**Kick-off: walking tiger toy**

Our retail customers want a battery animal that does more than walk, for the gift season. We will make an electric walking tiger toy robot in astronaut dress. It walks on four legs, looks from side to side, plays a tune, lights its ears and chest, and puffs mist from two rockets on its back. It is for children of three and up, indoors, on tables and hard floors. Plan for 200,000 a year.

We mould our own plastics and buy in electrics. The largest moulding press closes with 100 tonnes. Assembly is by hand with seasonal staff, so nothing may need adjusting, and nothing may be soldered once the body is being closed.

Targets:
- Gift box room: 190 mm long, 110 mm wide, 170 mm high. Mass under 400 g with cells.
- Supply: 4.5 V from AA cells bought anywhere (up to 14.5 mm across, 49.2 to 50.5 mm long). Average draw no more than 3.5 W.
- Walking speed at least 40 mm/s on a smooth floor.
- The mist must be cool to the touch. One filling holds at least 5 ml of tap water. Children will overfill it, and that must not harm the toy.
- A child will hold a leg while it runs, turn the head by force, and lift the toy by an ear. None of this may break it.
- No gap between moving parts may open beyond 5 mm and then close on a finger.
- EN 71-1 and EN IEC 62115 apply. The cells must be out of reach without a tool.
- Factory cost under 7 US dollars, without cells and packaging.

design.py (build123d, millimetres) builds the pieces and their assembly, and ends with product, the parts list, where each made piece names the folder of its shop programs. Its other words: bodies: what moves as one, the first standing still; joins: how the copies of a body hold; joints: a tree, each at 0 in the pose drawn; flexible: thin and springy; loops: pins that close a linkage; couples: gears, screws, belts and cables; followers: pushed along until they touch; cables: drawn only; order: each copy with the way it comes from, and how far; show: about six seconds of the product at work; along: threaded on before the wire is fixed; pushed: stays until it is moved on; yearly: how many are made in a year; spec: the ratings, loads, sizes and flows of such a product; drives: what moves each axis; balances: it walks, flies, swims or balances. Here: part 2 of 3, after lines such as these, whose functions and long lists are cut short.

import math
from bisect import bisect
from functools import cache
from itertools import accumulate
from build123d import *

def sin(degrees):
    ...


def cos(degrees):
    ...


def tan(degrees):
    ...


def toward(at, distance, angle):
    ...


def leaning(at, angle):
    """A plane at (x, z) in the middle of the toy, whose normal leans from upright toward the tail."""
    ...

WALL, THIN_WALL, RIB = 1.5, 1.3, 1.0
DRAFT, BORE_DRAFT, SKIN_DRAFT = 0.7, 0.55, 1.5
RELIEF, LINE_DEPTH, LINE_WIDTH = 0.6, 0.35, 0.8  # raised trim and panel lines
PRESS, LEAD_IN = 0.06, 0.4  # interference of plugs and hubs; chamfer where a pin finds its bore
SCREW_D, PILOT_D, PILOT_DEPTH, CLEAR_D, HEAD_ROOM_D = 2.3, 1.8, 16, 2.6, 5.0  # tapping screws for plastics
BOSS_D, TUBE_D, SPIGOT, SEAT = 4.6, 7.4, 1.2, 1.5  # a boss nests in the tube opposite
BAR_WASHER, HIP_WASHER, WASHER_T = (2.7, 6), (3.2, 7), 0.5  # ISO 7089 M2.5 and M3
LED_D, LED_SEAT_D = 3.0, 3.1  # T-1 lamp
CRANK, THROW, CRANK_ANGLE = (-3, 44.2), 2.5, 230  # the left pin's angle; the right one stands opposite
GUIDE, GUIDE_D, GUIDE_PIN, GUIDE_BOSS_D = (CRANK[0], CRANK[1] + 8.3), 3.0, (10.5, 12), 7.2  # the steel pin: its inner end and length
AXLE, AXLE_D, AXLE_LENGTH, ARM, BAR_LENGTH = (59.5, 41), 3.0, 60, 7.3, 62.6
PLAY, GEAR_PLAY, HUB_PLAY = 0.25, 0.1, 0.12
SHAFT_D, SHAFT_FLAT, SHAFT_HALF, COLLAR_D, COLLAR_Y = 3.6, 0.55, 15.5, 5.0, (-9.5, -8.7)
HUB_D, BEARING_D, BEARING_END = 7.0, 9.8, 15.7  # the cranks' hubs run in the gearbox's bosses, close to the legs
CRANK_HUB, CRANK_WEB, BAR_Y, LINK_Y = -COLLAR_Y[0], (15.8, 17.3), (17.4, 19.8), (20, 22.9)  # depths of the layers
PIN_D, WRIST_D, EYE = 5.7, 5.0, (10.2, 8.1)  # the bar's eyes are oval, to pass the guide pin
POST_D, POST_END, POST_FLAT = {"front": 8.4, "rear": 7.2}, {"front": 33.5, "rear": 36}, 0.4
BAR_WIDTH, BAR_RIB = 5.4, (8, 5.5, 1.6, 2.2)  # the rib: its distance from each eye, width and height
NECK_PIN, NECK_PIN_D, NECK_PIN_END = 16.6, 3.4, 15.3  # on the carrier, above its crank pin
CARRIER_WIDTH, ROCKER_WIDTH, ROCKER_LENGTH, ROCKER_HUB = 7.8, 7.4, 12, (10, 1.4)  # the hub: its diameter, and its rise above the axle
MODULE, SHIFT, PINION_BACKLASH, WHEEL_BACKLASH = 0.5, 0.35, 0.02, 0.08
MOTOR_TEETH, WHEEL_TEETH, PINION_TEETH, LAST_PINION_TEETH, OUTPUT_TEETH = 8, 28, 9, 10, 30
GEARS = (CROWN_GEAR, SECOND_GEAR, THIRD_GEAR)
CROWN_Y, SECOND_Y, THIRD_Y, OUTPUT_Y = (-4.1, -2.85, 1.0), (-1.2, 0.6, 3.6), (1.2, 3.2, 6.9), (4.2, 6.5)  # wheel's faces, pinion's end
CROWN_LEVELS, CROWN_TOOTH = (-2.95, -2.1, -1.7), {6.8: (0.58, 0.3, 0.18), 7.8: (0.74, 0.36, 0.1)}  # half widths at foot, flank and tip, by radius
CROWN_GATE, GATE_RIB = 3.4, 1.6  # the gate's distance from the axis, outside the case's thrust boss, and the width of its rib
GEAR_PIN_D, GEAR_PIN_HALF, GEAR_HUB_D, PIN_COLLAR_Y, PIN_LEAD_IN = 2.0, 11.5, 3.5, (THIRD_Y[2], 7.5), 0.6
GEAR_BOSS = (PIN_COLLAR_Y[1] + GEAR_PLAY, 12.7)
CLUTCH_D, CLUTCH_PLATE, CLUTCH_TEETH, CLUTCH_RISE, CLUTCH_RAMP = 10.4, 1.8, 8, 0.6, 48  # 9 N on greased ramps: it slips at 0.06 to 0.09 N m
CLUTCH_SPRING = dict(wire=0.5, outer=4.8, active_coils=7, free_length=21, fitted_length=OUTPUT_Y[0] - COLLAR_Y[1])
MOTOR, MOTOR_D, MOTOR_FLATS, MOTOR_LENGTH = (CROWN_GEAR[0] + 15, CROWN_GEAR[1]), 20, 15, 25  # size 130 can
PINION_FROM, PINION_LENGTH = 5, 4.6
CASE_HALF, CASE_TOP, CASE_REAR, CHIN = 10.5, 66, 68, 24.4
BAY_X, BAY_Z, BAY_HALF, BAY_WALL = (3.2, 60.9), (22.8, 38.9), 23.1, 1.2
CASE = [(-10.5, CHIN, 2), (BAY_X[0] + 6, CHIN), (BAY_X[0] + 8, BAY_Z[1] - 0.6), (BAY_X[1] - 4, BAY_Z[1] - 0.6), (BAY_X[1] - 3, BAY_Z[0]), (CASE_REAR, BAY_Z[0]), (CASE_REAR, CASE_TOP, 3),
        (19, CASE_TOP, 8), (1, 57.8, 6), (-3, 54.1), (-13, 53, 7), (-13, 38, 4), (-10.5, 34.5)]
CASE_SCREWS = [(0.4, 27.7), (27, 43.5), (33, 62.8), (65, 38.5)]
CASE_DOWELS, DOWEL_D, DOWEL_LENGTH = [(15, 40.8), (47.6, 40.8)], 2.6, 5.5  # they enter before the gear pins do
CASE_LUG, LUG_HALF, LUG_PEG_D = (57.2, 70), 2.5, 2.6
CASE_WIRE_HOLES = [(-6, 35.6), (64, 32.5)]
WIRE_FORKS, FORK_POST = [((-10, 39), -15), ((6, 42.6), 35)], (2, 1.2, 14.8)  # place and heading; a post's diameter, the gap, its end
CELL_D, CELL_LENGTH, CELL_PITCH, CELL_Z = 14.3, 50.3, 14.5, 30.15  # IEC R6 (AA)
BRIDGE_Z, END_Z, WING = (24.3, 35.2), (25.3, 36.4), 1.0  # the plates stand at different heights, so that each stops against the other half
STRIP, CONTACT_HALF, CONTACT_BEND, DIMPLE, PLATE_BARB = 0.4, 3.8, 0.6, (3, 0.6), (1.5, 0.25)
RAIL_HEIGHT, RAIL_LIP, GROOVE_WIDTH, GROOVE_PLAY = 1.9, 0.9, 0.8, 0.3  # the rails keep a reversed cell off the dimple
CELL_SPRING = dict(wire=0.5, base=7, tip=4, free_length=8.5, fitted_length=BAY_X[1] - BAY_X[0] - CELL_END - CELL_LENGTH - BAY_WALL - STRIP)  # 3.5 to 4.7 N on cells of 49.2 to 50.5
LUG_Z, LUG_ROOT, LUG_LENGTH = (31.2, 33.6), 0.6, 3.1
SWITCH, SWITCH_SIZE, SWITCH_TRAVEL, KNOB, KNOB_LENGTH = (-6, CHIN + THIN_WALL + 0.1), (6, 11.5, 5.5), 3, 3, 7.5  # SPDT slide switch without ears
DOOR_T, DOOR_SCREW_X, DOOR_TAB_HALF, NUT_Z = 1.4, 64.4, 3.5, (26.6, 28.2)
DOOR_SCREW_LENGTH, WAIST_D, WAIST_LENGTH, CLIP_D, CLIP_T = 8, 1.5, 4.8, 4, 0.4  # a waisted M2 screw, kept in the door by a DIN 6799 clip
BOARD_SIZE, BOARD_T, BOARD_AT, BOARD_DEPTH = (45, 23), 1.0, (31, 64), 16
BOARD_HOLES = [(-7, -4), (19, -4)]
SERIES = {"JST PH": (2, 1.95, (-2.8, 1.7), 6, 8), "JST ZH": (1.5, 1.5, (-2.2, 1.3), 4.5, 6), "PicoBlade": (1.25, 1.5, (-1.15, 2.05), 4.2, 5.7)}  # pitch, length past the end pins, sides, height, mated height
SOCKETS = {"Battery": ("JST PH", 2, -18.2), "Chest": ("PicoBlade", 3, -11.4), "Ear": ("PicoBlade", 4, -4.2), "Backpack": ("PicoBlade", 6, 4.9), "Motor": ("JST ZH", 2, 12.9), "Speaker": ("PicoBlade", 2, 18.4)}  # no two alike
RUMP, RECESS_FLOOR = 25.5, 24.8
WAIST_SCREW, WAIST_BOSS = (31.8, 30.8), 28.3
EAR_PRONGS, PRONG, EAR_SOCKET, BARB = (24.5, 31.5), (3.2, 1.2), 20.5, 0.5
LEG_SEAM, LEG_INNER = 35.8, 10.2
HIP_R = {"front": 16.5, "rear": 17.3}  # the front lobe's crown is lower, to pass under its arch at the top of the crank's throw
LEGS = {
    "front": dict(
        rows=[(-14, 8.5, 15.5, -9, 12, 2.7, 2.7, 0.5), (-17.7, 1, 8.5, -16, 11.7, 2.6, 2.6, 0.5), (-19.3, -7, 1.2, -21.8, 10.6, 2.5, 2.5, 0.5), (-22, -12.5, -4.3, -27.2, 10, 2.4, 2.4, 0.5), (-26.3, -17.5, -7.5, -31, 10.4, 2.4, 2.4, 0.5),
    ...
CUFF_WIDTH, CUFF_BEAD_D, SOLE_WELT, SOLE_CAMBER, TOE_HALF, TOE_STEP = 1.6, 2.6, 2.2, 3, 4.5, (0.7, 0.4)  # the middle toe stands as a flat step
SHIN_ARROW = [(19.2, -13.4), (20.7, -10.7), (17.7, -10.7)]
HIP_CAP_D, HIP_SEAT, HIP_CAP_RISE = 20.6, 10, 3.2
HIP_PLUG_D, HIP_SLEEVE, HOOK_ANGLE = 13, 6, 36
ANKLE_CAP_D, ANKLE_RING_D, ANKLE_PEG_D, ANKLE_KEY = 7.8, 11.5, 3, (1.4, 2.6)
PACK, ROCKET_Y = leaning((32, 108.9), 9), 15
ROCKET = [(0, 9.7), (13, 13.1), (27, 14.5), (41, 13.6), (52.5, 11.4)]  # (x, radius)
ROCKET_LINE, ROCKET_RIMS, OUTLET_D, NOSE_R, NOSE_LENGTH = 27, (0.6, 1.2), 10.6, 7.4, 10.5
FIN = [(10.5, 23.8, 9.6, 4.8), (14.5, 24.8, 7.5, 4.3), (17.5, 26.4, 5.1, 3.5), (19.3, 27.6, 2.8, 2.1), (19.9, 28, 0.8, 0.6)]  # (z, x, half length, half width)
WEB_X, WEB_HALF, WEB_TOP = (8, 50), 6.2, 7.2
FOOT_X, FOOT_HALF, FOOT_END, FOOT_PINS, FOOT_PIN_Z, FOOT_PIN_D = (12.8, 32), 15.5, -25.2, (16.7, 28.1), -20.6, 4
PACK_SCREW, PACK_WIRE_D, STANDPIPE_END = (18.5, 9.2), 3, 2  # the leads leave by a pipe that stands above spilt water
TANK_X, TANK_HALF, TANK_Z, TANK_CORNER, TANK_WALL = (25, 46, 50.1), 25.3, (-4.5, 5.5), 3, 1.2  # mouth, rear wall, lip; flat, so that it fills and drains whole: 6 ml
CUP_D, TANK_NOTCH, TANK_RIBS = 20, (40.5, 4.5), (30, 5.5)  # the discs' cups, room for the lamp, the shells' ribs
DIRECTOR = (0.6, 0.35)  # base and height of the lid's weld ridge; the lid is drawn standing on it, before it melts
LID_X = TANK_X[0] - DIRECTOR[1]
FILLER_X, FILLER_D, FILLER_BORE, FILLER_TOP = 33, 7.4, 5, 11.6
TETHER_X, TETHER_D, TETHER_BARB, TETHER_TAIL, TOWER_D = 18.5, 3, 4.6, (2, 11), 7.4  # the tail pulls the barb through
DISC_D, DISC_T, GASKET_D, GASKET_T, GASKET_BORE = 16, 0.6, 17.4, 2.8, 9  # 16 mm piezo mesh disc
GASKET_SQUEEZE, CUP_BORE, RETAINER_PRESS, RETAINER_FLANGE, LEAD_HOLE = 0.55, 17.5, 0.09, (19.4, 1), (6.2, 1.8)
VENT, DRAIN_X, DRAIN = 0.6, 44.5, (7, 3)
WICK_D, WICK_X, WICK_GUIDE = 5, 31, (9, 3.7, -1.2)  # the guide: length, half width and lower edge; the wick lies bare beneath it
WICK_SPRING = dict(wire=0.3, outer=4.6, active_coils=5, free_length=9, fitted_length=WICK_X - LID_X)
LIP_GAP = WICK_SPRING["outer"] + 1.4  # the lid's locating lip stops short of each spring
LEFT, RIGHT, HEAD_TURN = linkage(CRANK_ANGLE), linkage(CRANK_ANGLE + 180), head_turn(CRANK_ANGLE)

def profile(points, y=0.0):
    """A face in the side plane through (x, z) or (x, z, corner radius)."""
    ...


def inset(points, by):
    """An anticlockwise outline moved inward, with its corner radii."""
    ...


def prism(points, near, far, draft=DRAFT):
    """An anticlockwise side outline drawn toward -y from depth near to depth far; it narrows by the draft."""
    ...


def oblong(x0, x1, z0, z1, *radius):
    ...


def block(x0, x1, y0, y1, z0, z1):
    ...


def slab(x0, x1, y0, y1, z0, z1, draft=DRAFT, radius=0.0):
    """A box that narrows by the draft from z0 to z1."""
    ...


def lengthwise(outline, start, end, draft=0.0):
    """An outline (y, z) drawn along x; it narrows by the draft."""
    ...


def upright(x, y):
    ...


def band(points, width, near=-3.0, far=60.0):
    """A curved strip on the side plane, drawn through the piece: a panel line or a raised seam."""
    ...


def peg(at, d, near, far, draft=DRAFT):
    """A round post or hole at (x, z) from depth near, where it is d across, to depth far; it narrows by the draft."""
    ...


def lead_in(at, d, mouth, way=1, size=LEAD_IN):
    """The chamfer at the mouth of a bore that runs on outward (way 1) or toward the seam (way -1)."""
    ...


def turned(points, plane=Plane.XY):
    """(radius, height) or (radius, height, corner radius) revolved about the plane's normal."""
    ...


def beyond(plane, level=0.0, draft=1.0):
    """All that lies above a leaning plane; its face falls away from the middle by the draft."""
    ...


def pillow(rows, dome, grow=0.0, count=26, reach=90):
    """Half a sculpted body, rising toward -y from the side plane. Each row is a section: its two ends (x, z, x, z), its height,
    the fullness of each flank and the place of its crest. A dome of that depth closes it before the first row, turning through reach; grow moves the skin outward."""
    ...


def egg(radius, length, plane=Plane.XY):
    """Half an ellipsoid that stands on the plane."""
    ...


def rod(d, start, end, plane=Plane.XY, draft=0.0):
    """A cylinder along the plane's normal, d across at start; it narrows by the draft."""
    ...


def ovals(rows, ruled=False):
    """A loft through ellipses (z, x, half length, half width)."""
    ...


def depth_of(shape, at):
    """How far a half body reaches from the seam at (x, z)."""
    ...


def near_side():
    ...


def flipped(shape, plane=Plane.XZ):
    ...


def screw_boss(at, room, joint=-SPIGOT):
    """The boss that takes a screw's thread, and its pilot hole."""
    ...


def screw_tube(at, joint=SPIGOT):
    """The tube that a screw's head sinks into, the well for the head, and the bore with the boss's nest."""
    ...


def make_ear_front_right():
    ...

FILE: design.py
def make_ear_front_left():
    return flipped(make_ear_front_right(), Plane.YZ)


# ---------------------------------------------------------------- legs
def sole_plane(leg):
    at, tilt = LEGS[leg]["sole"]
    return leaning(at, 180 + tilt)


@cache
def leg_form(leg, inner, grow=0.0):
    """Half a leg; the inner half is flatter where it lies in the hip recess."""
    rows = [(*row[:4], min(row[4], LEG_INNER - 0.1 * k) if inner and k < 4 else row[4], *row[5:]) for k, row in enumerate(LEGS[leg]["rows"])]
    return pillow(rows, HIP_R[leg], grow, 28) - beyond(sole_plane(leg), min(grow, 0), SOLE_CAMBER)


def post_section(leg, end, root, grow=0.0):
    """The flatted, slightly tapered post that keys a leg."""
    flats = (POST_D[leg] + grow) / 2 - POST_FLAT
    return peg((0, 0), POST_D[leg] + grow, end, root, -BORE_DRAFT) & prism(oblong(-flats, flats, -9, 9), end, root, -BORE_DRAFT)


def ankle_plane(leg):
    x, z, depth, turn = LEGS[leg]["ankle"]
    return Plane((x, -depth, z), x_dir=(cos(turn), 0, sin(turn)), z_dir=(0, -1, 0))


def cuff_bead(leg, inner):
    """The boot's rolled edge, from the instep to the ankle ring."""
    line, ankle = Edge.make_spline([Vector(x, 1, z) for x, z in LEGS[leg]["cuff"]]), LEGS[leg]["ankle"][:2]
    section = (Face.extrude(line, (0, -20, 0)) & leg_form(leg, inner)).edges().sort_by(SortBy.LENGTH)[-1]
    points = [section @ (k / 60) for k in range(61)][::1 if (section @ 0).X < (section @ 1).X else -1]
    last = next(k for k, p in enumerate(points) if math.dist((p.X, p.Z), ankle) < ANKLE_RING_D / 2 - 0.7)
    path = Edge.make_spline([points[0] + Vector(0, 1, 0), *(points[round(last * k / 5)] for k in range(1, 6))])
    inward = (line % 0).cross(path % 0).cross(path % 0)
    return Solid.sweep(Face(Wire.make_circle(CUFF_BEAD_D / 2, Plane(path @ 0, x_dir=-inward, z_dir=path % 0))), path)


def leg_outside(leg, inner):
    """Half a leg with its cuff, toe cap, heel, welt and ankle ring."""
    sizes = LEGS[leg]
    welt = sole_plane(leg).location * block(-50, 50, -30, 3, -SOLE_WELT, 2)
    trim = [band(sizes["cuff"], CUFF_WIDTH), prism(sizes["toe"], -3, 30, 2), prism(sizes["heel"], -3, 30, 2), *(band(line, 1.2) for line in sizes["seams"])]
    ring = turned([(0, -5.5), (ANKLE_RING_D / 2 + 0.4, -5.5), (ANKLE_RING_D / 2, 0.8, 0.7), (0, 0.8)], ankle_plane(leg))
    ahead, up = TOE_STEP
    toes = leg_form(leg, inner, RELIEF).moved(Location(sole_plane(leg).x_dir * ahead - sole_plane(leg).z_dir * up)) & prism(inset(sizes["toe"], 3), -3, TOE_HALF, 4)
    return (leg_form(leg, inner) + (leg_form(leg, inner, RELIEF) & welt.fuse(*trim)) + toes + cuff_bead(leg, inner) + (ring & leg_form(leg, inner, 3))) & near_side()


def leg_socket(leg):
    return Rot(0, LEFT[leg], 0) * post_section(leg, LEG_SEAM - POST_END[leg], 15, -PRESS)


@cache
def outer_leg(leg):
    room, ankle = leg_form(leg, False, -WALL), ankle_plane(leg)
    bosses = [screw_boss(at, room) for at in LEGS[leg]["screws"]]
    with BuildPart() as shell:
        add(leg_outside(leg, False))
        add(turned([(0, HIP_SEAT - 2), (HIP_CAP_D / 2 + 1.8, HIP_SEAT - 2), (HIP_CAP_D / 2 + 1.3, HIP_SEAT + 1.1, 0.6), (0, HIP_SEAT + 1.1)], Plane.XZ))
        add(room - [peg((0, 0), HIP_CAP_D + 2.6, HIP_SEAT - WALL, 20, -5), peg((0, 0), HIP_PLUG_D + 2.4, HIP_SEAT - HIP_SLEEVE, HIP_SEAT, -SKIN_DRAFT), rod(ANKLE_CAP_D + 1.6, -WALL, 5, ankle, -5), *(boss for boss, _ in bosses)], mode=Mode.SUBTRACT)
        add([boss & block(-99, 99, -0.5, 5, -99, 99) for boss, _ in bosses])
        add([pilot for _, pilot in bosses], mode=Mode.SUBTRACT)
        add([peg((0, 0), HIP_CAP_D + 0.3, HIP_SEAT, 20, -DRAFT), peg((0, 0), HIP_PLUG_D, HIP_SEAT - HIP_SLEEVE - 0.5, 20, -1)], mode=Mode.SUBTRACT)
        add([ankle.location * ankle_blank(0.1, 4), rod(ANKLE_PEG_D, -3, 1, ankle)], mode=Mode.SUBTRACT)
        if leg == "rear":
            add(prism(SHIN_ARROW, min(depth_of(leg_form(leg, False), at) for at in SHIN_ARROW) - 0.2, 15, 0), mode=Mode.SUBTRACT)
    return shell.part


@cache
def inner_leg(leg):
    """Drawn as the right one, whose inner face looks toward -y."""
    room, floor = leg_form(leg, True, -WALL), LEG_SEAM - POST_END[leg] - THIN_WALL
    socket = peg((0, 0), POST_D[leg] + 2.8, floor, 15, -DRAFT)
    tubes = [screw_tube(at) for at in LEGS[leg]["screws"]]
    with BuildPart() as shell:
        add(leg_outside(leg, True))
        add(room - [socket, rod(ANKLE_CAP_D + 2.4, 0.4 - WALL, 5, ankle_plane(leg), -5), *(tube for tube, _, _ in tubes)], mode=Mode.SUBTRACT)
        add(socket & block(-9, 9, -3, 3, -9, 9))
        add([cut for _, well, bore in tubes for cut in (well, bore)], mode=Mode.SUBTRACT)
        add([leg_socket(leg), peg((0, 0), PIN_D if leg == "front" else CLEAR_D, floor - 1, 5, 0)], mode=Mode.SUBTRACT)
        add(lead_in((0, 0), POST_D[leg] + 0.1, LEG_INNER, -1, 0.6), mode=Mode.SUBTRACT)
        add(rod(ANKLE_CAP_D + 0.8, 0.4, 4, ankle_plane(leg)) - ankle_plane(leg).location * ankle_blank(-0.5, 5), mode=Mode.SUBTRACT)  # the ankle disc, moulded on
    return shell.part


def make_front_leg_outer_left():
    return outer_leg("front")


def make_front_leg_outer_right():
    return flipped(outer_leg("front"))


def make_front_leg_inner_left():
    return flipped(inner_leg("front"))


def make_front_leg_inner_right():
    return inner_leg("front")


def make_rear_leg_outer_left():
    return outer_leg("rear")


def make_rear_leg_outer_right():
    return flipped(outer_leg("rear"))


def make_rear_leg_inner_left():
    return flipped(inner_leg("rear"))


def make_rear_leg_inner_right():
    return inner_leg("rear")


def hip_cap(slotted):
    r, plug = HIP_CAP_D / 2, HIP_PLUG_D / 2 - 0.05
    catch = -HIP_SLEEVE - 0.15
    hook = [(plug - 1.1, 1), (plug - 1, catch - 1.7), (plug - 0.1, catch - 1.7), (plug + BARB, catch - 0.6), (plug + BARB, catch - 0.25), (plug, catch), (plug, 1)]
    pilot = [(plug - 1.1, 1), (plug - 1, -2.5), (plug - 0.3, -2.5), (plug, -2.1), (plug, 1)]
    with BuildPart() as cap:
        with BuildSketch(Plane.XZ):
            with BuildLine():
                Polyline((r, 1), (r, 0), (plug - 1.3, 0), (plug - 1.4, 0.9), (0, HIP_CAP_RISE - WALL), (0, HIP_CAP_RISE))
                TangentArc((0, HIP_CAP_RISE), (r, 1), tangent=(1, 0))
            make_face()
        revolve(axis=Axis.Z)
        for section, angle, middle in ((hook, HOOK_ANGLE, 0), (pilot, 150 - HOOK_ANGLE, 90)):  # two hooks snap behind the leg's sleeve, and a blade prises them out
            with PolarLocations(0, 2, middle - angle / 2):
                add(Solid.revolve(profile(section), angle, Axis.Z))
        with BuildSketch(Plane.XY.offset(-1), mode=Mode.PRIVATE) as lines:  # the ring round the boss and the line across
            Circle(4.9)
            Circle(4.3, mode=Mode.SUBTRACT)
            with Locations((7.6, 0), (-7.6, 0)):
                Rectangle(6, 0.6)
        add(block(-r - 1, r + 1, 0, r + 1, -0.1, 3) - rod(HIP_CAP_D - 0.8, -1, 4), mode=Mode.SUBTRACT)  # the rim steps in at that line
        add(Solid.extrude(lines.face(), (0, 0, 6)) - Pos(0, 0, HIP_CAP_RISE - 0.3 - 25) * Solid.make_sphere(25) - rod(30, -5, 0.8), mode=Mode.SUBTRACT)
        if slotted:
            with BuildSketch(Plane.XY.offset(-0.01)):
                SlotArc(Edge.make_circle(7.9, start_angle=-120, end_angle=-60), 1.1)
                with PolarLocations(7.9, 2, -158, 272):
                    Circle(0.8)
            extrude(amount=4, mode=Mode.SUBTRACT)
    return cap.part


def make_front_hip_cap():
    return hip_cap(False)


def make_rear_hip_cap():
    return hip_cap(True)


def ankle_blank(play=0.0, height=1.3):
    width, length = ANKLE_KEY
    return rod(ANKLE_CAP_D + 2 * play, 0, height) - block(ANKLE_CAP_D / 2 - length + play, 9, -width / 2 + play, width / 2 - play, -1, 9)


def make_ankle_cap():
    with BuildPart() as cap:
        add(ankle_blank())
        add(turned([(0, -1), (ANKLE_CAP_D / 2 + 0.1, -1), (ANKLE_CAP_D / 2 + 0.1, 0.7), (ANKLE_CAP_D / 2 - 1.2, 1.2, 3), (0, 1.25)]), mode=Mode.INTERSECT)
        add(turned([(0, -2.2), (ANKLE_PEG_D / 2 - 0.3, -2.2), (ANKLE_PEG_D / 2 - 0.05, -1.8), (ANKLE_PEG_D / 2 - 0.05, 0), (0, 0)]))
        with BuildSketch(Plane.XY.offset(1)):
            with Locations((-0.8, 0)):
                RegularPolygon(1.6, 3)
        extrude(amount=1, mode=Mode.SUBTRACT)
    return cap.part


# ---------------------------------------------------------------- backpack
def along_rocket(way=1, x=0.0):
    return Plane((x, way * ROCKET_Y, 0), x_dir=(0, 0, 1), z_dir=(1, 0, 0))


def barrel(grow=0.0):
    """One rocket about z; the outside has rounded rims and the ring line."""
    flank = Edge.make_spline([Vector(r + grow, 0, x + (grow if k == len(ROCKET) - 1 else -grow if k == 0 else 0)) for k, (x, r) in enumerate(ROCKET)])
    ends = Wire.make_polygon([flank @ 1, (0, 0, (flank @ 1).Z + 0.5), (0, 0, (flank @ 0).Z - 0.4), flank @ 0], close=False)
    side = Face(Wire([flank, *ends.edges()]))
    if not grow:
        for end, radius in enumerate(ROCKET_RIMS):
            side = side.fillet_2d(radius, [side.vertices().sort_by_distance(flank @ end)[0]])
        floor = dict(ROCKET)[ROCKET_LINE] - 0.4
        side = (side - profile([(floor, ROCKET_LINE - 0.25), (floor + 1, ROCKET_LINE - 0.75), (floor + 1, ROCKET_LINE + 0.75), (floor, ROCKET_LINE + 0.25)])).face()
    return Solid.revolve(side, 360, Axis.Z)


@cache
def rocket_form(upper, grow=0.0):
    """Both barrels with the web between them, above the seam; the lower shell is drawn upside down."""
    web = slab(WEB_X[0] - grow, WEB_X[1] + grow, -9, 9, -1, (WEB_TOP if upper else WEB_HALF) + grow, 1.5)
    form = web.fuse(*(along_rocket(way).location * Rot(0, 0, 180) * barrel(grow) for way in (1, -1)))
    if upper:
        rows = FIN if not grow else [(z + grow * (k > 1), x - 0.7 * grow, a + 1.7 * grow, b + grow) for k, (z, x, a, b) in enumerate(FIN[:4])]
        form = form.fuse(*(Pos(0, way * ROCKET_Y, 0) * ovals(rows) for way in (1, -1)))
    return form


def rocket_openings():
    holes = [rod(2 * NOSE_R + 0.2, -2, THIN_WALL + 0.6, along_rocket(way)) for way in (1, -1)] + [rod(OUTLET_D, ROCKET[-1][0] - 2, ROCKET[-1][0] + 2, along_rocket(way)) for way in (1, -1)]
    return [*holes, rod(LED_D + 0.2, WEB_X[1] - 5, WEB_X[1] + 1, leaning((0, 0), 90))]


def rocket_shell(upper, bosses):
    """What both shells have: walls, and the ribs that hold noses, tank and lamp."""
    (start, apart), level = TANK_RIBS, TANK_Z[1] if upper else -TANK_Z[0]
    with BuildPart() as ribs:
        for way in (1, -1):
            y = way * ROCKET_Y
            add(slab(3, 3 + RIB + 0.2, y - 12, y + 12, 14, 0, 0.5) - rod(2 * NOSE_R - 2, 0, 6, along_rocket(way)))
            add([slab(start, TANK_X[1] - TANK_WALL + 0.05, at - 0.55, at + 0.55, 14, level + 0.05, BORE_DRAFT) for at in (y - apart, y + apart)])  # on the tank, and against its cups
            add(slab(start, start + RIB + 0.2, *sorted((way * TANK_HALF, way * 31)), 9, 0, BORE_DRAFT))
        add(slab(WEB_X[1] - THIN_WALL - 2.3, WEB_X[1] - THIN_WALL - 1.1, -3.5, 3.5, WEB_TOP, 0, 0.5))
    with BuildPart() as shell:
        add(rocket_form(upper))
        add(rocket_form(upper, -THIN_WALL) - ribs.part - bosses, mode=Mode.SUBTRACT)
        split(bisect_by=Plane.XY)
        add(rocket_openings(), mode=Mode.SUBTRACT)
    return shell.part


def pack_screws():
    return [upright(PACK_SCREW[0], way * PACK_SCREW[1]) for way in (1, -1)]


def filler_hole():
    return rod(FILLER_D + 0.5, 3, 15, upright(FILLER_X, 0), -DRAFT)


def make_rocket_upper():
    tether = upright(TETHER_X, 0)
    with BuildPart() as shell:
        add(rocket_shell(True, [rod(BOSS_D, -SPIGOT, 15, at, -DRAFT) for at in pack_screws()]))
        add([rod(BOSS_D, -SPIGOT, 0.5, at, -DRAFT) for at in pack_screws()])
        add([rod(PILOT_D, -2, 9.5, at, BORE_DRAFT) for at in pack_screws()], mode=Mode.SUBTRACT)
        add(rod(TOWER_D, WEB_TOP - 1, FILLER_TOP, tether, DRAFT))
        add([rod(TETHER_BARB + 0.4, FILLER_TOP - THIN_WALL, 3, tether, -DRAFT), rod(TETHER_D + 0.2, FILLER_TOP + 0.1, 3, tether), rod(TETHER_D + 1.6, FILLER_TOP + 0.1, FILLER_TOP - 0.7, tether, 45), filler_hole()], mode=Mode.SUBTRACT)
    return shell.part


def pack_wells():
    return [rod(HEAD_ROOM_D, SPIGOT + SEAT, 16, at, -DRAFT) for at in pack_screws()]


def foot_room():
    return slab(FOOT_X[0] + THIN_WALL + 0.3, FOOT_X[1] - THIN_WALL - 0.3, -FOOT_HALF + THIN_WALL + 0.3, FOOT_HALF - THIN_WALL - 0.3, 4, 26, -0.5, 1)


def drains():
    """Slots at each barrel's lowest place, by which spilt water leaves."""
    length, width = DRAIN
    return [slab(DRAIN_X - length / 2, DRAIN_X + length / 2, way * ROCKET_Y - width / 2, way * ROCKET_Y + width / 2, 10, 15, 0, width / 2 - 0.1) for way in (1, -1)]


def make_rocket_lower():
    pipe = upright(PACK_SCREW[0], 0)
    with BuildPart() as shell:
        add(rocket_shell(False, [rod(PACK_WIRE_D + 2.4, STANDPIPE_END, 8, pipe, -DRAFT), *(rod(TUBE_D, 0, 15, at, -DRAFT) for at in pack_screws())]))
        add(slab(FOOT_X[0] - 0.2, FOOT_X[1] + 0.2, -FOOT_HALF - 0.2, FOOT_HALF + 0.2, 5, -FOOT_END, DRAFT, 2) - foot_room() - rocket_form(False, -THIN_WALL / 2))
        add(pack_wells(), mode=Mode.SUBTRACT)
        add([cut for at in pack_screws() for cut in (rod(CLEAR_D, -1, 5, at), rod(BOSS_D + 0.2, -1, SPIGOT, at))], mode=Mode.SUBTRACT)
        add([rod(PACK_WIRE_D, STANDPIPE_END - 1, 14, pipe, -DRAFT), *drains()], mode=Mode.SUBTRACT)
        add([peg((x, -FOOT_PIN_Z), FOOT_PIN_D + 0.2, -20, 20, 0) for x in FOOT_PINS], mode=Mode.SUBTRACT)  # for the pedestal's pins
        mirror(about=Plane.XY, mode=Mode.REPLACE)
    return shell.part


def make_rocket_nose():
    with BuildPart() as nose:
        add(egg(NOSE_R - 0.05, NOSE_LENGTH))
        add(rod(2 * NOSE_R, -2.9, 0, draft=0.9))
        add(rod(2 * NOSE_R + 1.8, -2.9, -1.6))
        add([egg(NOSE_R - THIN_WALL - 0.05, NOSE_LENGTH - THIN_WALL), rod(2 * (NOSE_R - THIN_WALL - 0.05), 0, -3, draft=-1)], mode=Mode.SUBTRACT)
    return nose.part


def tank_form(grow, start, end, draft=0.0):
    return lengthwise(oblong(-TANK_HALF - grow, TANK_HALF + grow, TANK_Z[0] - grow, TANK_Z[1] + grow, TANK_CORNER + grow), start, end, draft)


def tank_room():
    return tank_form(-TANK_WALL, TANK_X[0], TANK_X[1] - TANK_WALL, BORE_DRAFT)


def tank_notch(grow=0.0):
    start, half = TANK_NOTCH
    return lengthwise(oblong(-half - grow, half + grow, -CUP_D / 2, CUP_D / 2), start - grow, TANK_X[2] + 1, -DRAFT)


def make_tank():
    (mouth, rear, lip), (length, half, edge) = TANK_X, WICK_GUIDE
    filler, front = upright(FILLER_X, 0), rear - TANK_WALL
    guides = [lengthwise(oblong(way * ROCKET_Y - half, way * ROCKET_Y + half, edge, TANK_Z[1]), rear - length, rear, -DRAFT) for way in (1, -1)]
    with BuildPart() as tank:
        add(tank_form(0, mouth, rear) - tank_notch())
        add([turned([(0, front - 0.2), (CUP_D / 2 + 0.05, front + 0.1), (CUP_D / 2, lip), (0, lip)], along_rocket(way)) for way in (1, -1)])
        add(rod(FILLER_D, TANK_Z[1] - 1, FILLER_TOP, filler, DRAFT))
        add(tank_room() - [tank_notch(TANK_WALL), *guides], mode=Mode.SUBTRACT)
        for way in (1, -1):
            axis = along_rocket(way)
            add([rod(WICK_D + 0.1, rear + 1, rear - length - 1, axis, -BORE_DRAFT), rod(CUP_BORE, rear, lip + 1, axis), rod(CUP_BORE + 0.8, lip + 0.1, lip - 0.4, axis, 45)], mode=Mode.SUBTRACT)
            add(block(lip - 0.7, lip + 1, *sorted((way * (ROCKET_Y - 12), way * (ROCKET_Y - 7))), -1.2, 1.2), mode=Mode.SUBTRACT)  # the disc's leads leave here
        add([rod(FILLER_BORE, FILLER_TOP + 0.1, 3, filler, BORE_DRAFT), rod(FILLER_BORE + 0.8, FILLER_TOP + 0.1, FILLER_TOP - 0.4, filler, 45)], mode=Mode.SUBTRACT)
    return tank.part


def make_tank_lid():
    mouth, edge = TANK_X[0], (TANK_WALL - DIRECTOR[0]) / 2
    gaps = [lengthwise(oblong(way * ROCKET_Y - LIP_GAP / 2, way * ROCKET_Y + LIP_GAP / 2, TANK_Z[0], 0), LID_X, mouth + 2, -DRAFT) for way in (1, -1)]
    with BuildPart() as lid:
        add(tank_form(0, LID_X - TANK_WALL, LID_X))
        add(tank_form(-edge, LID_X, mouth, 36) - tank_form(edge - TANK_WALL, LID_X, mouth, -36))  # the ridge that the horn melts into the tank's rim
        add(tank_form(-TANK_WALL - 0.05, LID_X, mouth + 1.2, 3) - [tank_form(-2 * TANK_WALL, LID_X, mouth + 2), *gaps])
        add([rod(WICK_SPRING["outer"] - 1, LID_X, WICK_X - 1.5, along_rocket(way), 6) for way in (1, -1)])  # the springs drop over these pegs
    return lid.part


def make_disc_gasket():
    low, high = (GASKET_T - DISC_T) / 2, (GASKET_T + DISC_T) / 2
    with BuildPart() as gasket:
        with BuildSketch(Plane.XZ):
            Polygon((GASKET_BORE / 2, 0), (GASKET_D / 2, 0), (GASKET_D / 2, GASKET_T + GASKET_SQUEEZE), (DISC_D / 2 - 0.5, GASKET_T + GASKET_SQUEEZE), (DISC_D / 2 - 0.5, high), (DISC_D / 2, high), (DISC_D / 2, low), (GASKET_BORE / 2, low), align=None)
        revolve(axis=Axis.Z)
    return gasket.part


def make_disc_retainer():
    """Its flange stops on the cup's lip, which sets the gasket's squeeze; the rocket's end wall stands behind it."""
    r, bore, spigot = (CUP_BORE + RETAINER_PRESS) / 2, GASKET_BORE / 2 - 0.2, TANK_X[2] - TANK_X[1] - GASKET_T
    flange, top = RETAINER_FLANGE[0] / 2, spigot + RETAINER_FLANGE[1]
    with BuildPart() as ring:
        with BuildSketch(Plane.XZ):
            Polygon((bore, 0), (r - 0.3, 0), (r, 0.3), (r, spigot), (flange, spigot), (flange, top), (bore, top), align=None)
        revolve(axis=Axis.Z)
        at, d = LEAD_HOLE  # the disc's leads pass inside the gasket's lip and leave by a groove
        with Locations((0, at, top)):
            Hole(d / 2)
            Box(d + 0.2, 4, 2 * (top - 0.9), align=(Align.CENTER, Align.MIN, Align.CENTER), mode=Mode.SUBTRACT)
    return ring.part


def make_filler_plug():
    r, stem, tail = FILLER_BORE / 2 + 0.25, TETHER_D / 2, TETHER_TAIL[0] / 2
    catch = -THIN_WALL - 0.05
    with BuildPart() as plug:
        with BuildSketch():
            with Locations((1.5, 0)):
                SlotOverall(14, 8.4)
        extrude(amount=2.3)
        fillet(plug.faces().sort_by(Axis.Z)[-1].edges(), 1.2)
        with BuildSketch():
            with Locations(((TETHER_X - FILLER_X) / 2, 0)):
                SlotCenterToCenter(FILLER_X - TETHER_X, 5)
        extrude(amount=1.6)
        add(turned([(0, -1), (1.2, -1), (1.2, -4.5), (r - 0.55, -4.5), (r, -3.5), (r, 0), (0, 0)]))
        add(turned([(0, -TETHER_TAIL[1]), (tail - 0.2, -TETHER_TAIL[1]), (tail, catch - 2.6), (TETHER_BARB / 2, catch - 0.5), (TETHER_BARB / 2, catch), (stem, catch), (stem, 0), (0, 0)], upright(TETHER_X - FILLER_X, 0)))
        add([block(r - VENT, r + 1, -VENT / 2, VENT / 2, -5, 0), block(r - VENT, FILLER_D / 2 + 1, -VENT / 2, VENT / 2, 0, VENT / 2)], mode=Mode.SUBTRACT)  # a groove lets air in, and is too fine to drip
    return plug.part


def coil(spring):
    with BuildPart() as tube:
        with BuildSketch():
            Circle(spring["outer"] / 2)
            Circle(spring["outer"] / 2 - spring["wire"], mode=Mode.SUBTRACT)
        extrude(amount=spring["fitted_length"])
    return tube.part

def make_wick_spring():
    return coil(WICK_SPRING)


# ---------------------------------------------------------------- gearbox
def bay(grow=0.0):
    """The cell bay's outside, or with grow < 0 its room; the roof's edge follows the outer cell."""
    box = prism(oblong(BAY_X[0] - grow - 0.2, BAY_X[1] + grow + 0.2, BAY_Z[0] - 5, BAY_Z[1] + grow + 0.1), -1, BAY_HALF + grow, 0.5)
    edge = box.faces().sort_by(Axis.Y)[0].edges().sort_by(Axis.Z)[-1]
    return box.fillet(CELL_D / 2 + BAY_WALL + grow - 0.2, [edge])


def bay_ends():
    """The inner faces of the bay's end walls, and the way into the bay from each."""
    return [(BAY_X[0] + BAY_WALL - 0.15, 1), (BAY_X[1] - BAY_WALL + 0.15, -1)]


def motor_section(start, end, play=0.0):
    return rod(MOTOR_D + 2 * play, start, end, leaning(MOTOR, -90)) & block(-99, 99, -MOTOR_FLATS / 2 - play, MOTOR_FLATS / 2 + play, -99, 99)


def case_openings():
    """What opens at the seam: the door's tab and screw, the knob and the motor's leads."""
    return [
        prism(oblong(BAY_X[0] - 1, BAY_X[0] + BAY_WALL + 2.5, BAY_Z[0] - 1, CHIN - 0.1), -1, DOOR_TAB_HALF + 0.3),
        prism(oblong(SWITCH[0] - KNOB / 2 - 0.3, SWITCH[0] + KNOB / 2 + 0.3, CHIN - 1, SWITCH[1] + 1), -1, (KNOB + SWITCH_TRAVEL) / 2 + 0.3),
        rod(CLIP_D + 0.6, BAY_Z[0] - 1, BAY_Z[0] + THIN_WALL + 0.3, upright(DOOR_SCREW_X, 0)),
        prism(oblong(MOTOR[0] + MOTOR_LENGTH - 3.6, MOTOR[0] + MOTOR_LENGTH - 0.8, CASE_TOP - 2, CASE_TOP + 1), -1, 4.5),
    ]


@cache
def gearbox_half():
    """What both halves have, drawn as the left one."""
    inner, (mx, mz), (sx, sz) = CASE_HALF - THIN_WALL, MOTOR, SWITCH
    motor_axis, middle = leaning(MOTOR, -90), CASE_HALF - THIN_WALL / 2
    with BuildPart() as fittings:
        add(bay())
        add([peg(at, BOSS_D, 0, 11, -DRAFT) for at in CASE_SCREWS + CASE_DOWELS])
        add([peg(at, BOSS_D, GEAR_BOSS[0], 11, -DRAFT) for at in GEARS])
        add(peg(AXLE, AXLE_D + 2, MOTOR_FLATS / 2 + 0.3, 11, -DRAFT))
        for x, d in ((mx - 0.1 - 1.2, 6.1), (mx + MOTOR_LENGTH + 0.1, 10.1)):  # bulkheads on the motor's two bosses
            add(prism(oblong(x, x + 1.2, mz - MOTOR_D / 2 - 1 if d > 9 else BAY_Z[1] - 0.5, CASE_TOP), 11, 0, 0.5) - rod(d, -30, 5, motor_axis))
        for x in (mx + 4, mx + 13):
            add(prism(oblong(x, x + 1.2, BAY_Z[1] - 0.5, CASE_TOP), 11, 0, 0.5) - motor_section(-30, 0, 0.05))
        add(prism(oblong(-10, sx + SWITCH_SIZE[0] / 2 + 1.6, CHIN + 0.5, sz + SWITCH_SIZE[2] + 1.3), 11, 0, 0.5) - prism(oblong(sx - 1.9, sx + 1.9, sz + 1.2, 40), -1, inner))
        add(prism(oblong(BAY_X[1] - 0.5, CASE_REAR - 0.5, NUT_Z[0] - 1.3, NUT_Z[1] + 1.3), 11, 0, 0.5) - prism(oblong(DOOR_SCREW_X - 1.2, DOOR_SCREW_X + 1.2, *NUT_Z), -1, inner))
    with BuildPart() as half:
        add(prism(CASE, 0, CASE_HALF))
        add(bay() & block(-99, 99, -99, 0, BAY_Z[0], 99))
        add(prism([(CASE_LUG[0] - 2.2, CASE_TOP - 0.5), (CASE_LUG[0] + 2.2, CASE_TOP - 0.5), (CASE_LUG[0] + 2.2, CASE_LUG[1] + 2.2, 2), (CASE_LUG[0] - 2.2, CASE_LUG[1] + 2.2, 2)], 0, LUG_HALF))
        add(peg(CASE_LUG, LUG_PEG_D, LUG_HALF, LUG_HALF + 4))
        add([peg(GUIDE, GUIDE_BOSS_D, 0, BEARING_END), peg(CRANK, BEARING_D, middle, BEARING_END)])
        add([peg(at, BOSS_D, middle, GEAR_BOSS[1]) for at in GEARS])
        add(peg(AXLE, AXLE_D + 2.6, middle, LINK_Y[0] - 0.15))
        add(peg(WAIST_SCREW, BOSS_D + 0.1, BAY_HALF - 0.8, WAIST_BOSS))
        add(prism(inset(CASE, THIN_WALL), 0, inner) - fittings.part, mode=Mode.SUBTRACT)
        add(bay(-BAY_WALL), mode=Mode.SUBTRACT)
        add(prism(oblong(sx - SWITCH_SIZE[0] / 2 - 0.1, sx + SWITCH_SIZE[0] / 2 + 0.1, sz - 0.15, sz + SWITCH_SIZE[2] + 0.1), -1, SWITCH_SIZE[1] / 2 + 0.1, BORE_DRAFT), mode=Mode.SUBTRACT)
        with BuildSketch(Plane((DOOR_SCREW_X, 0, NUT_Z[0]))):  # ISO 4032 M2 nut
            RegularPolygon(2.05, 6, major_radius=False, rotation=30)
        extrude(amount=NUT_Z[1] - NUT_Z[0] + 0.1, mode=Mode.SUBTRACT)
        add([*case_openings(), rod(2.6, BAY_Z[0], NUT_Z[1] + 2, upright(DOOR_SCREW_X, 0))], mode=Mode.SUBTRACT)
        add([peg(GUIDE, GUIDE_D - 0.09, GUIDE_PIN[0], BEARING_END + 1, -BORE_DRAFT), lead_in(GUIDE, GUIDE_D, BEARING_END, -1)], mode=Mode.SUBTRACT)
        for at in GEARS:
            add([peg(at, GEAR_PIN_D + GEAR_PLAY, GEAR_PIN_HALF + GEAR_PLAY, GEAR_BOSS[0] - 1, -BORE_DRAFT), lead_in(at, GEAR_PIN_D + GEAR_PLAY, GEAR_BOSS[0], size=PIN_LEAD_IN)], mode=Mode.SUBTRACT)
        add([peg(CRANK, HUB_D + HUB_PLAY, inner - 0.1, BEARING_END + 1, -DRAFT), lead_in(CRANK, HUB_D + 0.25, BEARING_END, -1, 0.3)], mode=Mode.SUBTRACT)
        add([peg(AXLE, AXLE_D + 0.08, middle, 21, -BORE_DRAFT), peg(AXLE, AXLE_D + 0.08, middle, 5, -BORE_DRAFT), lead_in(AXLE, AXLE_D + 0.2, LINK_Y[0] - 0.15, -1, 0.3)], mode=Mode.SUBTRACT)
        add(peg(WAIST_SCREW, PILOT_D, WAIST_BOSS + 1, BAY_HALF - 0.4, BORE_DRAFT), mode=Mode.SUBTRACT)
        add([peg(at, 2.8, inner - 1, CASE_HALF + 1, 0) for at in CASE_WIRE_HOLES], mode=Mode.SUBTRACT)
    return half.part


def lug_notch(end):
    x, way = bay_ends()[end]
    return prism(oblong(*sorted((x - way * 2, x + way * 0.5)), LUG_Z[0] - 0.15, LUG_Z[1] + 0.15), -1, CELL_PITCH / 2)


def contact_rails(lug_end):
    """Grooved rails on the bay's end walls: the contacts' edges slide into them, and a cell rides in over the lower one's ramp."""
    rails = []
    for end, (x, way) in enumerate(bay_ends()):
        (low, high), start = (END_Z, 0) if end == lug_end else (BRIDGE_Z, DOOR_TAB_HALF + 0.4)
        back, face, foot = x - way, x + way * RAIL_HEIGHT, low - GROOVE_PLAY - RAIL_LIP
        groove = prism(oblong(*sorted((x, x + way * GROOVE_WIDTH)), low - GROOVE_PLAY, high + GROOVE_PLAY), -1, CELL_PITCH + CONTACT_HALF + 0.15, 0.5)
        lower = [(back, foot), (face - way * RAIL_LIP, foot), (face, low + 0.3), (face, low + RAIL_LIP), (back, low + RAIL_LIP)][::way]
        for outline, near in ((lower, start), (oblong(*sorted((back, face)), high - RAIL_LIP, BAY_Z[1]), 0)):
            rails.append((prism(outline, 23, near, 0.5) & bay(-BAY_WALL / 2)) - groove)
    return rails


def board_screws():
    return [(BOARD_AT[0] + x, BOARD_AT[1] + z) for x, z in BOARD_HOLES]


def make_gearbox_left():
    post, gap, end = FORK_POST
    with BuildPart() as half:
        add(gearbox_half())
        add(contact_rails(0))
        add(lug_notch(0), mode=Mode.SUBTRACT)
        add([peg(at, PILOT_D, -1, CASE_HALF - THIN_WALL, BORE_DRAFT) for at in CASE_SCREWS], mode=Mode.SUBTRACT)
        for at in CASE_DOWELS:
            add([peg(at, DOWEL_D, 0, LEAD_IN - DOWEL_LENGTH, BORE_DRAFT), peg(at, DOWEL_D - 0.1, LEAD_IN - DOWEL_LENGTH, -DOWEL_LENGTH, 45)])
            add(peg(at, PILOT_D, CASE_HALF + 1, THIN_WALL, BORE_DRAFT), mode=Mode.SUBTRACT)  # cored against sink
        add([peg(at, BOSS_D + 0.2, CASE_HALF - 0.5, BOARD_DEPTH) for at in board_screws()])
        add([peg(at, PILOT_D, BOARD_DEPTH + 1, CASE_HALF - 0.3, BORE_DRAFT) for at in board_screws()], mode=Mode.SUBTRACT)
        add([peg(toward(at, (post + gap) / 2, heading + side), post, CASE_HALF - 0.5, end) for at, heading in WIRE_FORKS for side in (90, -90)])  # forks keep the leads off the crank
    return half.part


def make_gearbox_right():
    with BuildPart() as half:
        add(gearbox_half())
        add(contact_rails(1))
        add(lug_notch(1), mode=Mode.SUBTRACT)
        add([peg(at, CLEAR_D, -1, CASE_HALF + 1, BORE_DRAFT) for at in CASE_SCREWS], mode=Mode.SUBTRACT)
        for at in CASE_DOWELS:
            add([peg(at, DOWEL_D + GEAR_PLAY, -0.5, CASE_HALF - THIN_WALL, BORE_DRAFT), lead_in(at, DOWEL_D + GEAR_PLAY, 0, size=0.3)], mode=Mode.SUBTRACT)
        mirror(about=Plane.XZ, mode=Mode.REPLACE)
    return half.part


def make_battery_door():
    half, tail = BAY_HALF - 0.4, CASE_HALF - 0.2
    with BuildPart() as door:
        with BuildSketch():
            Polygon((BAY_X[0], -half), (BAY_X[1], -half), (BAY_X[1], -tail), (CASE_REAR - 0.1, -tail), (CASE_REAR - 0.1, tail), (BAY_X[1], tail), (BAY_X[1], half), (BAY_X[0], half), align=None)
        extrude(amount=-DOOR_T)
        chamfer(door.faces().sort_by(Axis.Z)[0].edges().filter_by(Axis.X).group_by(SortBy.LENGTH)[-1], 0.8)
        add(block(BAY_X[0] - 2.6, BAY_X[0] + 2.6, -DOOR_TAB_HALF, DOOR_TAB_HALF, 0, 1.1))  # the tab hooks over the belly
        for way in (1, -1):  # ribs between the cells
            add(slab(BAY_X[0] + 8, BAY_X[1] - 8, way * CELL_PITCH / 2 - 0.5, way * CELL_PITCH / 2 + 0.5, 0, 2.5))
        with Locations((DOOR_SCREW_X, 0, 0)):
            Hole(1.1)
    return door.part


def barbed_edge(z, way):
    """Where the lower (way -1) or upper edge of a plate that slides in toward +x bites into its groove."""
    length, high = PLATE_BARB
    return [(length + 1, z), (1, z + way * high), (1, z)][::way]


# A contact's x runs across the bay from midway between two cells; its z is 0 at the cells' axes.
def bridge_outline():
    low, high, end = BRIDGE_Z[0] - CELL_Z, BRIDGE_Z[1] - CELL_Z, CELL_PITCH / 2 + CONTACT_HALF
    seam, step = 0.1 - CELL_PITCH / 2, CONTACT_HALF - CELL_PITCH / 2
    outline = [(seam, low), *barbed_edge(low, -1), (end, low), (end, high), *barbed_edge(high, 1), (step, high), (step, CONTACT_HALF), (-end, CONTACT_HALF), (-end, -CONTACT_HALF), (seam, -CONTACT_HALF)]
    return [(-x, z) for x, z in outline[::-1]]


def end_outline():
    low, high, end, seam = END_Z[0] - CELL_Z, END_Z[1] - CELL_Z, CELL_PITCH / 2 + CONTACT_HALF, 0.1 - CELL_PITCH / 2
    return [(0, low), *barbed_edge(low, -1), (end, low), (end, high), *barbed_edge(high, 1), (seam, high), (seam, high - WING), (0, high - WING)]


def contact_plate(outline, cells):
    """A plate in the side plane whose face looks toward +y, with a dimple for each cell: the pip's seat, or the spring's pilot."""
    d, high = DIMPLE
    with BuildPart() as plate:
        add(prism(outline, 0, -STRIP, 0))
        add([peg((x, 0), d + 2 * high, -STRIP, -STRIP - high, 45) for x in cells])
        add([peg((x, 0), d + 2 * high, 0, -high, 45) for x in cells], mode=Mode.SUBTRACT)
    return plate.part


def make_bridge_contact():
    return contact_plate(bridge_outline(), (-CELL_PITCH / 2, CELL_PITCH / 2))


def make_end_contact():
    width, outer = LUG_Z[1] - LUG_Z[0], CONTACT_BEND + STRIP
    with BuildPart() as contact:
        add(contact_plate(end_outline(), (CELL_PITCH / 2,)))
        with BuildSketch(Plane.XY.offset(LUG_Z[0] - CELL_Z)):  # solder lug, bent back through the wall
            with BuildLine():
                FilletPolyline((0, STRIP), (-LUG_ROOT - outer, STRIP), (-LUG_ROOT - outer, -CONTACT_BEND - LUG_LENGTH), radius=outer)
                FilletPolyline((0, 0), (-LUG_ROOT - CONTACT_BEND, 0), (-LUG_ROOT - CONTACT_BEND, -CONTACT_BEND - LUG_LENGTH), radius=CONTACT_BEND)
                Line((0, 0), (0, STRIP))
                Line((-LUG_ROOT - outer, -CONTACT_BEND - LUG_LENGTH), (-LUG_ROOT - CONTACT_BEND, -CONTACT_BEND - LUG_LENGTH))
            make_face()
        extrude(amount=width, dir=(0, 0, 1))
    return contact.part


# ---------------------------------------------------------------- gears and links
def involute(count, shift, start, end, addendum=1.0):
    """A ring of 20 degree involute teeth; the first points along x."""
    pitch, backlash = MODULE * count / 2, PINION_BACKLASH if shift > 0 else WHEEL_BACKLASH
    base, root, tip = pitch * cos(20), pitch - MODULE * (1.2 - shift), pitch + MODULE * (shift + addendum)
    roll = lambda r: math.sqrt(max(r * r / base**2 - 1, 0)) - math.acos(min(base / r, 1))
    half = lambda r: math.degrees((math.pi / 2 + 2 * shift * tan(20) - backlash / MODULE) / count + roll(pitch) - roll(r))
    low, edges = max(base, root), []
    for k in range(count):
        at = lambda r, side, tooth=k: Vector(*toward((0, 0), r, tooth * 360 / count + side * half(r)), start)
        for side in (-1, 1):
            edges.append(Edge.make_three_point_arc(at(low, side), at((low + tip) / 2, side), at(tip, side)))
            if root < low:
                edges.append(Edge.make_line(at(root, side), at(low, side)))
        edges += [Edge.make_line(at(tip, -1), at(tip, 1)), Edge.make_line(at(root, 1), at(root, -1, k + 1))]
    return Solid.extrude(Face(Wire(edges)), (0, 0, end - start))


def gear_bore(d, start, end):
    """A bore that is pressed on a pin of d, with a lead-in at each end."""
    r = (d - PRESS) / 2
    return turned([(0, start), (r + 0.3, start), (r, start + 0.3), (r, end - 0.3), (r + 0.3, end), (0, end)])


def compound_gear(levels, pinion_teeth):
    """Its hub stops on the pin's collar."""
    with BuildPart() as gear:
        add(involute(WHEEL_TEETH, -SHIFT, *levels[:2]))
        add(involute(pinion_teeth, SHIFT, *levels[1:]))
        add(rod(GEAR_HUB_D, levels[1], PIN_COLLAR_Y[0], draft=BORE_DRAFT))
        add(gear_bore(GEAR_PIN_D, levels[0], PIN_COLLAR_Y[0]), mode=Mode.SUBTRACT)
    return gear.part


def make_second_gear():
    return compound_gear(SECOND_Y, PINION_TEETH)


def make_third_gear():
    return compound_gear(THIRD_Y, LAST_PINION_TEETH)


def make_crown_gear():
    back, face, end = CROWN_Y
    flanks = [Wire.make_polygon([*((r, w, z) for w, z in zip(widths, CROWN_LEVELS)), *((r, -w, z) for w, z in zip(widths[::-1], CROWN_LEVELS[::-1]))]) for r, widths in CROWN_TOOTH.items()]
    with BuildPart() as gear:
        add(rod(2 * max(CROWN_TOOTH) + 0.1, back, face))
        add(rod(BOSS_D, back, -PIN_COLLAR_Y[1], draft=DRAFT))  # takes the teeth's thrust to the case
        add(slab(0, CROWN_GATE + GATE_RIB / 2, -GATE_RIB / 2, GATE_RIB / 2, back, -PIN_COLLAR_Y[1], radius=0.6))  # a rib on the hub takes the gate, so that its stub runs free
        add(involute(PINION_TEETH, SHIFT, face, end))
        add(rod(GEAR_HUB_D, end, PIN_COLLAR_Y[0], draft=BORE_DRAFT))
        with PolarLocations(0, WHEEL_TEETH):
            add(Solid.make_loft(flanks, ruled=True))
        add(gear_bore(GEAR_PIN_D, -PIN_COLLAR_Y[1], PIN_COLLAR_Y[0]), mode=Mode.SUBTRACT)
    return gear.part


def make_motor_pinion():
    with BuildPart() as pinion:
        add(involute(MOTOR_TEETH, SHIFT, 0, PINION_LENGTH, 0.9))
        add(gear_bore(2, 0, PINION_LENGTH), mode=Mode.SUBTRACT)
    return pinion.part


def collared(d, half, collar_d, collar):
    """The profile of a headed shaft: chamfered ends and one collar."""
    r = d / 2
    return [(0, -half), (r - 0.3, -half), (r, 0.3 - half), (r, collar[0]), (collar_d / 2, collar[0]), (collar_d / 2, collar[1]), (r, collar[1]), (r, half - 0.3), (r - 0.3, half), (0, half)]


GEAR_PIN_PROFILE, SHAFT_PROFILE = collared(GEAR_PIN_D, GEAR_PIN_HALF, GEAR_HUB_D, PIN_COLLAR_Y), collared(SHAFT_D, SHAFT_HALF, COLLAR_D, COLLAR_Y)
SHAFT_FLATS = {1: (-SHAFT_HALF, COLLAR_Y[0]), -1: (OUTPUT_Y[1], SHAFT_HALF)}  # by the side, along x, that each looks to


def make_gear_pin():
    """Knurled under its gear."""
    with BuildPart() as pin:
        with BuildSketch(Plane.XZ):
            Polygon(*GEAR_PIN_PROFILE, align=None)
        revolve(axis=Axis.Z)
    return pin.part


def beyond_flat(side, start, end, tight=0.0):
    face = SHAFT_D / 2 - SHAFT_FLAT - tight
    return block(*sorted((side * face, side * SHAFT_D)), -SHAFT_D, SHAFT_D, start, end)


def flatted_bore(side, start, end):
    """A bore that is pressed on one of the crankshaft's flats, with its lead-in."""
    return (rod(SHAFT_D - PRESS, start, end) - beyond_flat(side, start, end, PRESS / 2)) + rod(SHAFT_D + 0.6, start, start + LEAD_IN, draft=65)


def make_crankshaft():
    """Two opposed flats set the cranks 180 degrees apart; the right one also drives the clutch ring, which stops on its shoulder."""
    with BuildPart() as shaft:
        with BuildSketch(Plane.XZ):
            Polygon(*SHAFT_PROFILE, align=None)
        revolve(axis=Axis.Z)
        add([beyond_flat(side, *span) for side, span in SHAFT_FLATS.items()], mode=Mode.SUBTRACT)
    return shaft.part


def clutch_dogs(play=0.0):
    """Ramps on the clutch ring, and their seats in the output gear."""
    face, foot, rise = OUTPUT_Y[1], 0.95 + play, CLUTCH_RISE + play
    top = foot - rise / tan(CLUTCH_RAMP)
    ramp = Wire.make_polygon([(3.6 - play, -foot, face), (3.6 - play, foot, face), (3.6 - play, top, face - rise), (3.6 - play, -top, face - rise)])
    return [Rot(0, 0, k * 360 / CLUTCH_TEETH) * Solid.extrude(Face(ramp), (1.4 + 2 * play, 0, 0)) for k in range(CLUTCH_TEETH)]


def make_output_gear():
    with BuildPart() as gear:
        add(involute(OUTPUT_TEETH, -SHIFT, *OUTPUT_Y))
        add(clutch_dogs(0.04), mode=Mode.SUBTRACT)
        Cylinder((SHAFT_D + GEAR_PLAY) / 2, 20, mode=Mode.SUBTRACT)
    return gear.part


def make_clutch_ring():
    with BuildPart() as ring:
        add(rod(CLUTCH_D, OUTPUT_Y[1], OUTPUT_Y[1] + CLUTCH_PLATE))
        add(rod(SHAFT_D + 2.6, OUTPUT_Y[1] + CLUTCH_PLATE, CRANK_HUB))
        add(clutch_dogs())
        add(flatted_bore(-1, OUTPUT_Y[1], CRANK_HUB), mode=Mode.SUBTRACT)
    return ring.part


def make_clutch_spring():
    return coil(CLUTCH_SPRING)


# Cranks, carriers and rockers are drawn as the left ones, about their own pivots.
def make_crank():
    pin, pin_end = (THROW, 0), POST_END["front"] + THIN_WALL + 0.2
    with BuildPart() as crank:
        add(peg((0, 0), HUB_D, CRANK_HUB, CRANK_WEB[0], -DRAFT))  # drafted as its bearing is
        add([peg((0, 0), BEARING_D - 1, *CRANK_WEB, 0), peg(pin, EYE[1], *CRANK_WEB, 0)])
        add(peg(pin, PIN_D, CRANK_WEB[1], pin_end, BORE_DRAFT))
        chamfer([face.edge() for face in crank.faces().filter_by(Plane.XZ) if len(face.edges()) == 1], 0.3)
        add(Plane.XZ.location * flatted_bore(1, CRANK_HUB, SHAFT_HALF + 0.2), mode=Mode.SUBTRACT)
        add(peg(pin, PILOT_D, pin_end, CRANK_WEB[1] + 1.5, BORE_DRAFT), mode=Mode.SUBTRACT)
    return crank.part


def make_carrier():
    bore = PIN_D - 0.05 + PLAY
    with BuildPart() as carrier:
        with BuildSketch(Plane.XZ.offset(LINK_Y[0])):
            Circle(POST_D["front"] / 2 + 0.6)
            with Locations((0, NECK_PIN / 2)):
                SlotCenterToCenter(NECK_PIN - 2, CARRIER_WIDTH, 90)
            with Locations((0, GUIDE[1] - CRANK[1])):
                SlotCenterToCenter(2 * THROW + 0.2, GUIDE_D + PLAY, 90, mode=Mode.SUBTRACT)
        extrude(amount=LINK_Y[1] - LINK_Y[0])
        add(post_section("front", POST_END["front"], LINK_Y[1]))
        add(peg((0, NECK_PIN), NECK_PIN_D, LINK_Y[0], NECK_PIN_END, 0.5))
        add([peg((0, 0), bore, LINK_Y[0], 40, BORE_DRAFT), lead_in((0, 0), bore, LINK_Y[0], size=0.3)], mode=Mode.SUBTRACT)
    return carrier.part


def make_rocker():
    """It turns on 10 mm of the axle, and its round neck in the flank's wall; its hub runs against the flank's thrust ring."""
    neck, (hub, rise) = RECESS_FLOOR + 0.4, ROCKER_HUB
    with BuildPart() as rocker:
        with BuildSketch(Plane.XZ.offset(LINK_Y[0])):
            with Locations((0, ROCKER_LENGTH / 2)):
                SlotCenterToCenter(ROCKER_LENGTH, ROCKER_WIDTH, 90)
            with Locations((0, rise)):
                Circle(hub / 2)
        extrude(amount=LINK_Y[1] - LINK_Y[0])
        add(peg((0, 0), ROCKER_WIDTH, LINK_Y[1], neck, 0))
        add(post_section("rear", POST_END["rear"], neck))
        add(peg((0, ARM), WRIST_D, LINK_Y[0], BAR_Y[0] - 0.2, 0))
        add([peg((0, 0), AXLE_D + PLAY, LINK_Y[0], AXLE_LENGTH / 2 + 0.3, BORE_DRAFT), lead_in((0, 0), AXLE_D + PLAY, LINK_Y[0], size=0.3)], mode=Mode.SUBTRACT)
        add([peg((0, 0), PILOT_D, POST_END["rear"], LINK_Y[1], BORE_DRAFT), peg((0, ARM), PILOT_D, BAR_Y[0] - 1, 25, BORE_DRAFT)], mode=Mode.SUBTRACT)
    return rocker.part


def make_side_bar():
    with BuildPart() as bar:
        with BuildSketch():
            with Locations((BAR_LENGTH / 2, 0)):
                Rectangle(BAR_LENGTH, BAR_WIDTH)
            for x, pin in ((0, PIN_D), (BAR_LENGTH, WRIST_D)):
                with Locations((x, 0)):
                    Ellipse(EYE[0] / 2, EYE[1] / 2)
                    Circle((pin + PLAY) / 2, mode=Mode.SUBTRACT)
        extrude(amount=BAR_Y[1] - BAR_Y[0])
        front, rear, width, high = BAR_RIB  # against buckling when a leg is held
        add(slab(front, BAR_LENGTH - rear, -width / 2, width / 2, 0, -high, 2))
    return bar.part


def make_main_board():
    with BuildPart() as board:
        with BuildSketch():
            Rectangle(*BOARD_SIZE)
            with Locations(*BOARD_HOLES):
                Circle(CLEAR_D / 2, mode=Mode.SUBTRACT)
        extrude(amount=BOARD_T)
    return board.part


# ---------------------------------------------------------------- bought parts
def pan_screw(d, length, head, high, pointed=True):
    tip = [(0.25, -length), (d / 2, 0.8 * d - length)] if pointed else [(d / 2 - 0.2, -length), (d / 2, 0.2 - length)]
    with BuildPart() as screw:
        add(turned([(0, -length), *tip, (d / 2, 0), (head / 2, 0), (head / 2, high, 0.8), (0, high)]))
        with Locations((0, 0, high)):  # cross recess
            Box(0.55 * head, 0.5, 2, mode=Mode.SUBTRACT)
            Box(0.5, 0.55 * head, 2, mode=Mode.SUBTRACT)
    return screw.part


def tapping_screw(length):
    return pan_screw(SCREW_D, length, 4.4, 1.9)


def make_door_screw():
    with BuildPart() as screw:
        add(pan_screw(2, DOOR_SCREW_LENGTH, 4, 1.6, False))
        add(rod(3, -WAIST_LENGTH, 0) - rod(WAIST_D, -WAIST_LENGTH, 0), mode=Mode.SUBTRACT)
    return screw.part


def make_door_clip():
    with BuildPart() as clip:
        with BuildSketch():
            Circle(CLIP_D / 2)
            Circle(WAIST_D / 2, mode=Mode.SUBTRACT)
            Rectangle(CLIP_D, 1.28, align=(Align.MAX, Align.CENTER), mode=Mode.SUBTRACT)
        extrude(amount=CLIP_T)
    return clip.part


def plain_washer(bore, outside):
    return rod(outside, 0, WASHER_T) - rod(bore, -1, 1)


def make_door_nut():
    with BuildPart() as nut:
        with BuildSketch():
            RegularPolygon(2, 6, major_radius=False, rotation=30)
            Circle(1, mode=Mode.SUBTRACT)
        extrude(amount=1.6)
    return nut.part


def dowel(d, length):
    return turned([(0, 0), (d / 2 - d / 10, 0), (d / 2, d / 10), (d / 2, length - d / 10), (d / 2 - d / 10, length), (0, length)])


def make_cell():
    r, top = CELL_D / 2, CELL_LENGTH - 1.2
    return turned([(0, 0), (r - 0.4, 0), (r, 0.5), (r, top - 0.5), (r - 0.4, top), (2.55, top), (2.55, CELL_LENGTH), (0, CELL_LENGTH)])


def make_cell_spring():
    base, tip, wire, length = CELL_SPRING["base"] / 2, CELL_SPRING["tip"] / 2, CELL_SPRING["wire"], CELL_SPRING["fitted_length"]
    return turned([(base - wire, 0), (base, 0), (tip, length), (tip - wire, length)])


def pin_x(name, pin):
    """Where a pin lies along its socket, from the middle."""
    series, ways, _ = SOCKETS[name]
    return (pin - (ways + 1) / 2) * SERIES[series][0]


def housing(name, inside, low, high):
    series, ways, _ = SOCKETS[name]
    _, past, (front, back), *_ = SERIES[series]
    half = pin_x(name, ways) + past - inside
    return block(-half, half, front + inside, back - inside, low, high)
